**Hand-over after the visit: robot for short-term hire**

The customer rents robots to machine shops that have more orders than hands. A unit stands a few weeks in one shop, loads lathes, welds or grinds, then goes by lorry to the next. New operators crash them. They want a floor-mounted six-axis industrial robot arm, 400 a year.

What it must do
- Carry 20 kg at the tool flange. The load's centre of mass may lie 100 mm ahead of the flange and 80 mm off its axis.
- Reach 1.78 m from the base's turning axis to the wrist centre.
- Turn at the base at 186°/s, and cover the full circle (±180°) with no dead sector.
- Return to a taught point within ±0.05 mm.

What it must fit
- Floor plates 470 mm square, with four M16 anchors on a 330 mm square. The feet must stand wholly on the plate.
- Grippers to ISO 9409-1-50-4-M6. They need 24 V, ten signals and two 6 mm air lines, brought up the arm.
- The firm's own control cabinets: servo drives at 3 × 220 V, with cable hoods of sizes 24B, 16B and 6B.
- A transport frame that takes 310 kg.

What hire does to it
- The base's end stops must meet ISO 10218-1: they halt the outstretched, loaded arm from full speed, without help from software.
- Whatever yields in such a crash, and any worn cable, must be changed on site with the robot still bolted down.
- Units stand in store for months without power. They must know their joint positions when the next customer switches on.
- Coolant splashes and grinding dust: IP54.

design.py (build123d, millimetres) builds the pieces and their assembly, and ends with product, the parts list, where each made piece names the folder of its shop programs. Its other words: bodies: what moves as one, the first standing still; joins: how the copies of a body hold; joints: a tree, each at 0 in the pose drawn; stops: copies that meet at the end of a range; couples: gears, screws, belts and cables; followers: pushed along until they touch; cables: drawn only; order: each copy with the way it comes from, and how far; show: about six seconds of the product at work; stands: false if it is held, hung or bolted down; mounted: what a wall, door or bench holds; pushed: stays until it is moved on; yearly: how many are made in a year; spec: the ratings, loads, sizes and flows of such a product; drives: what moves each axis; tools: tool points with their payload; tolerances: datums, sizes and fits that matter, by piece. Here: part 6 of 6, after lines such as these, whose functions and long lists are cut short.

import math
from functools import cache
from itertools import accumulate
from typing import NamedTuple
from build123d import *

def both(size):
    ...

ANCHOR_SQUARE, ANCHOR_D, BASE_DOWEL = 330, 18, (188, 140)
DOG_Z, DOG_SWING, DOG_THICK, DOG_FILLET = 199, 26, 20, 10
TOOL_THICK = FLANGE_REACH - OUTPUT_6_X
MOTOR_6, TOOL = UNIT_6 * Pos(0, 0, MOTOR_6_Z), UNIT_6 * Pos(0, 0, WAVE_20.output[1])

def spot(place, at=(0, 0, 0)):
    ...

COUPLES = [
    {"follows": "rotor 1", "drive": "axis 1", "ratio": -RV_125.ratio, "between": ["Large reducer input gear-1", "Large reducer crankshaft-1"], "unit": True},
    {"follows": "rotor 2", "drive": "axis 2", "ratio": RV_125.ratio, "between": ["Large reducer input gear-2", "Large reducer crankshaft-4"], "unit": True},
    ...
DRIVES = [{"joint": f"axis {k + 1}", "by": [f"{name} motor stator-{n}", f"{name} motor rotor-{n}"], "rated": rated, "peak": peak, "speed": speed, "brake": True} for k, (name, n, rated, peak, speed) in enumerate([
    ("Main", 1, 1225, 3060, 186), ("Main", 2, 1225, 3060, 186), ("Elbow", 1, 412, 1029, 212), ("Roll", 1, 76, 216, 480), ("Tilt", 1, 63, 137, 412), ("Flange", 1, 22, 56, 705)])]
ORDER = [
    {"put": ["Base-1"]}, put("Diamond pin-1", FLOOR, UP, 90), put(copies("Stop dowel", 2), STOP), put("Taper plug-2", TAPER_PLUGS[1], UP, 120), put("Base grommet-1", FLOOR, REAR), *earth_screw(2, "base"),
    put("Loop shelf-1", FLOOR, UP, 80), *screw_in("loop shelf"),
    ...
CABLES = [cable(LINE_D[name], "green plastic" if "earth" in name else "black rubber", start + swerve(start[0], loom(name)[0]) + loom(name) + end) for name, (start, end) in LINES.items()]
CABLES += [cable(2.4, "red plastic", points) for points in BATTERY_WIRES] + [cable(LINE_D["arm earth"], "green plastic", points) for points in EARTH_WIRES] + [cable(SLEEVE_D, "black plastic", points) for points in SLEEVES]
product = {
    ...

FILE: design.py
    "couples": COUPLES,
    "drives": DRIVES,
    "followers": [{"joint": "stop dog", "between": ["Stop dog-1", "Turntable-1"], "pushed": True}],
    "stops": [{"joint": "stop dog", "at": end, "between": ["Stop dog-1", pad_name]} for end, pad_name in zip(both(DOG_SWING), ("Stop pad-2", "Stop pad-1"))],
    "tools": [{"on": "Tool flange-1", "at": spot(TOOL, (0, 0, TOOL_THICK)), "payload_kg": 20}],
    # Supplies and drivers stand in the controller's cabinet, which plugs into the three sockets of the base.
    # Motors: 3 x 220 V from a 5 kVA transformer, one servo drive each, by the power socket.
    #   Motors 1 and 2: 5 kW drives, 19 A rated, 56 A peak; lines "power 1" and "power 2", 4 x 2.5 mm2, on 40 A contacts.
    #   Motor 3: 2 kW drive, 11 A, 33 A peak; "power 3", 4 x 1.5 + 2 x 0.5 mm2. Motor 4: 1 kW drive, 6 A, 18 A peak; "power 4", 4 x 1 + 2 x 0.5 mm2.
    #   Motors 5 and 6: 400 W and 200 W drives, 2.8 A and 1.4 A, 8.4 A and 4.2 A peak; "power 5" and "power 6", 6 x 0.5 mm2.
    # Brakes: 24 V, 14.6 A supply, one relay output each; 0.9 A on "brake 1" and "brake 2", 0.3 to 0.8 A on the fifth and sixth cores of "power 3" to "power 6".
    # Encoders: 5 V, 0.15 A each from their drives, by the encoder socket and "encoder 1" to "encoder 6", three pairs each: supply, data, and 3.6 V from the battery board, which keeps their turns.
    # Tool: 24 V, 2 A and ten signals from the user socket on "user", and two 6 mm air lines, to the bracket at the elbow.
    # Stop circuit: the pendant's and the cabinet's stop buttons open two contactors before the drives, and the brake relays with them.
    # Protection: the cabinet's breaker and each drive's own current limit guard the motor lines; the brake and tool supplies have their fuses there too.
    # Earth: four wires of 2.5 mm2, each from a contact of the power socket to a terminal of its own, on the panel's stud, the base, the turntable and the lower arm. Each power line has an earth core to its motor's frame,
    #   which earths elbow, forearm and tilt housing through the bare seats that the motors are screwed to.
    # The controller limits each axis's acceleration by the payload, so that the moment on the bearing of reducer 4 stays within its rating.
    # Its safety-rated soft limits brake axis 1 ahead of the ends of its range: outstretched with full load, the arm passes 170 degrees at 100 degrees a second at most. The hard stop holds without them.
    # The robot works behind a guard, whose door switch is in the stop circuit. Its wrist keeps out splashes and dust, not jets
    "cables": CABLES,
    "order": ORDER,
    "show": [
        {"move": {"axis 1": -90, "axis 2": 40, "axis 3": 5, "axis 4": 4, "axis 5": 43}, "seconds": 1.3},
        {"move": {"axis 2": 10, "axis 3": -10, "axis 5": 88, "axis 6": 90}, "seconds": 0.7},
        {"move": {"axis 1": 90, "axis 2": -15, "axis 3": -20, "axis 4": 94, "axis 5": -60, "axis 6": -180}, "seconds": 1.6},
        {"move": {"axis 2": 35, "axis 3": 15, "axis 4": 4, "axis 5": 38, "axis 6": 180}, "seconds": 1.2},
        {"move": {f"axis {k}": 0 for k in range(1, 7)}, "seconds": 1.2},
    ],
    "stands": False,
    "mounted": ["Base-1"],
    "spec": {"grams": 281000, "mates": [["Tool flange-1", "PCD 50"], ["Base-1", f"holes {ANCHOR_SQUARE}"]]},
}
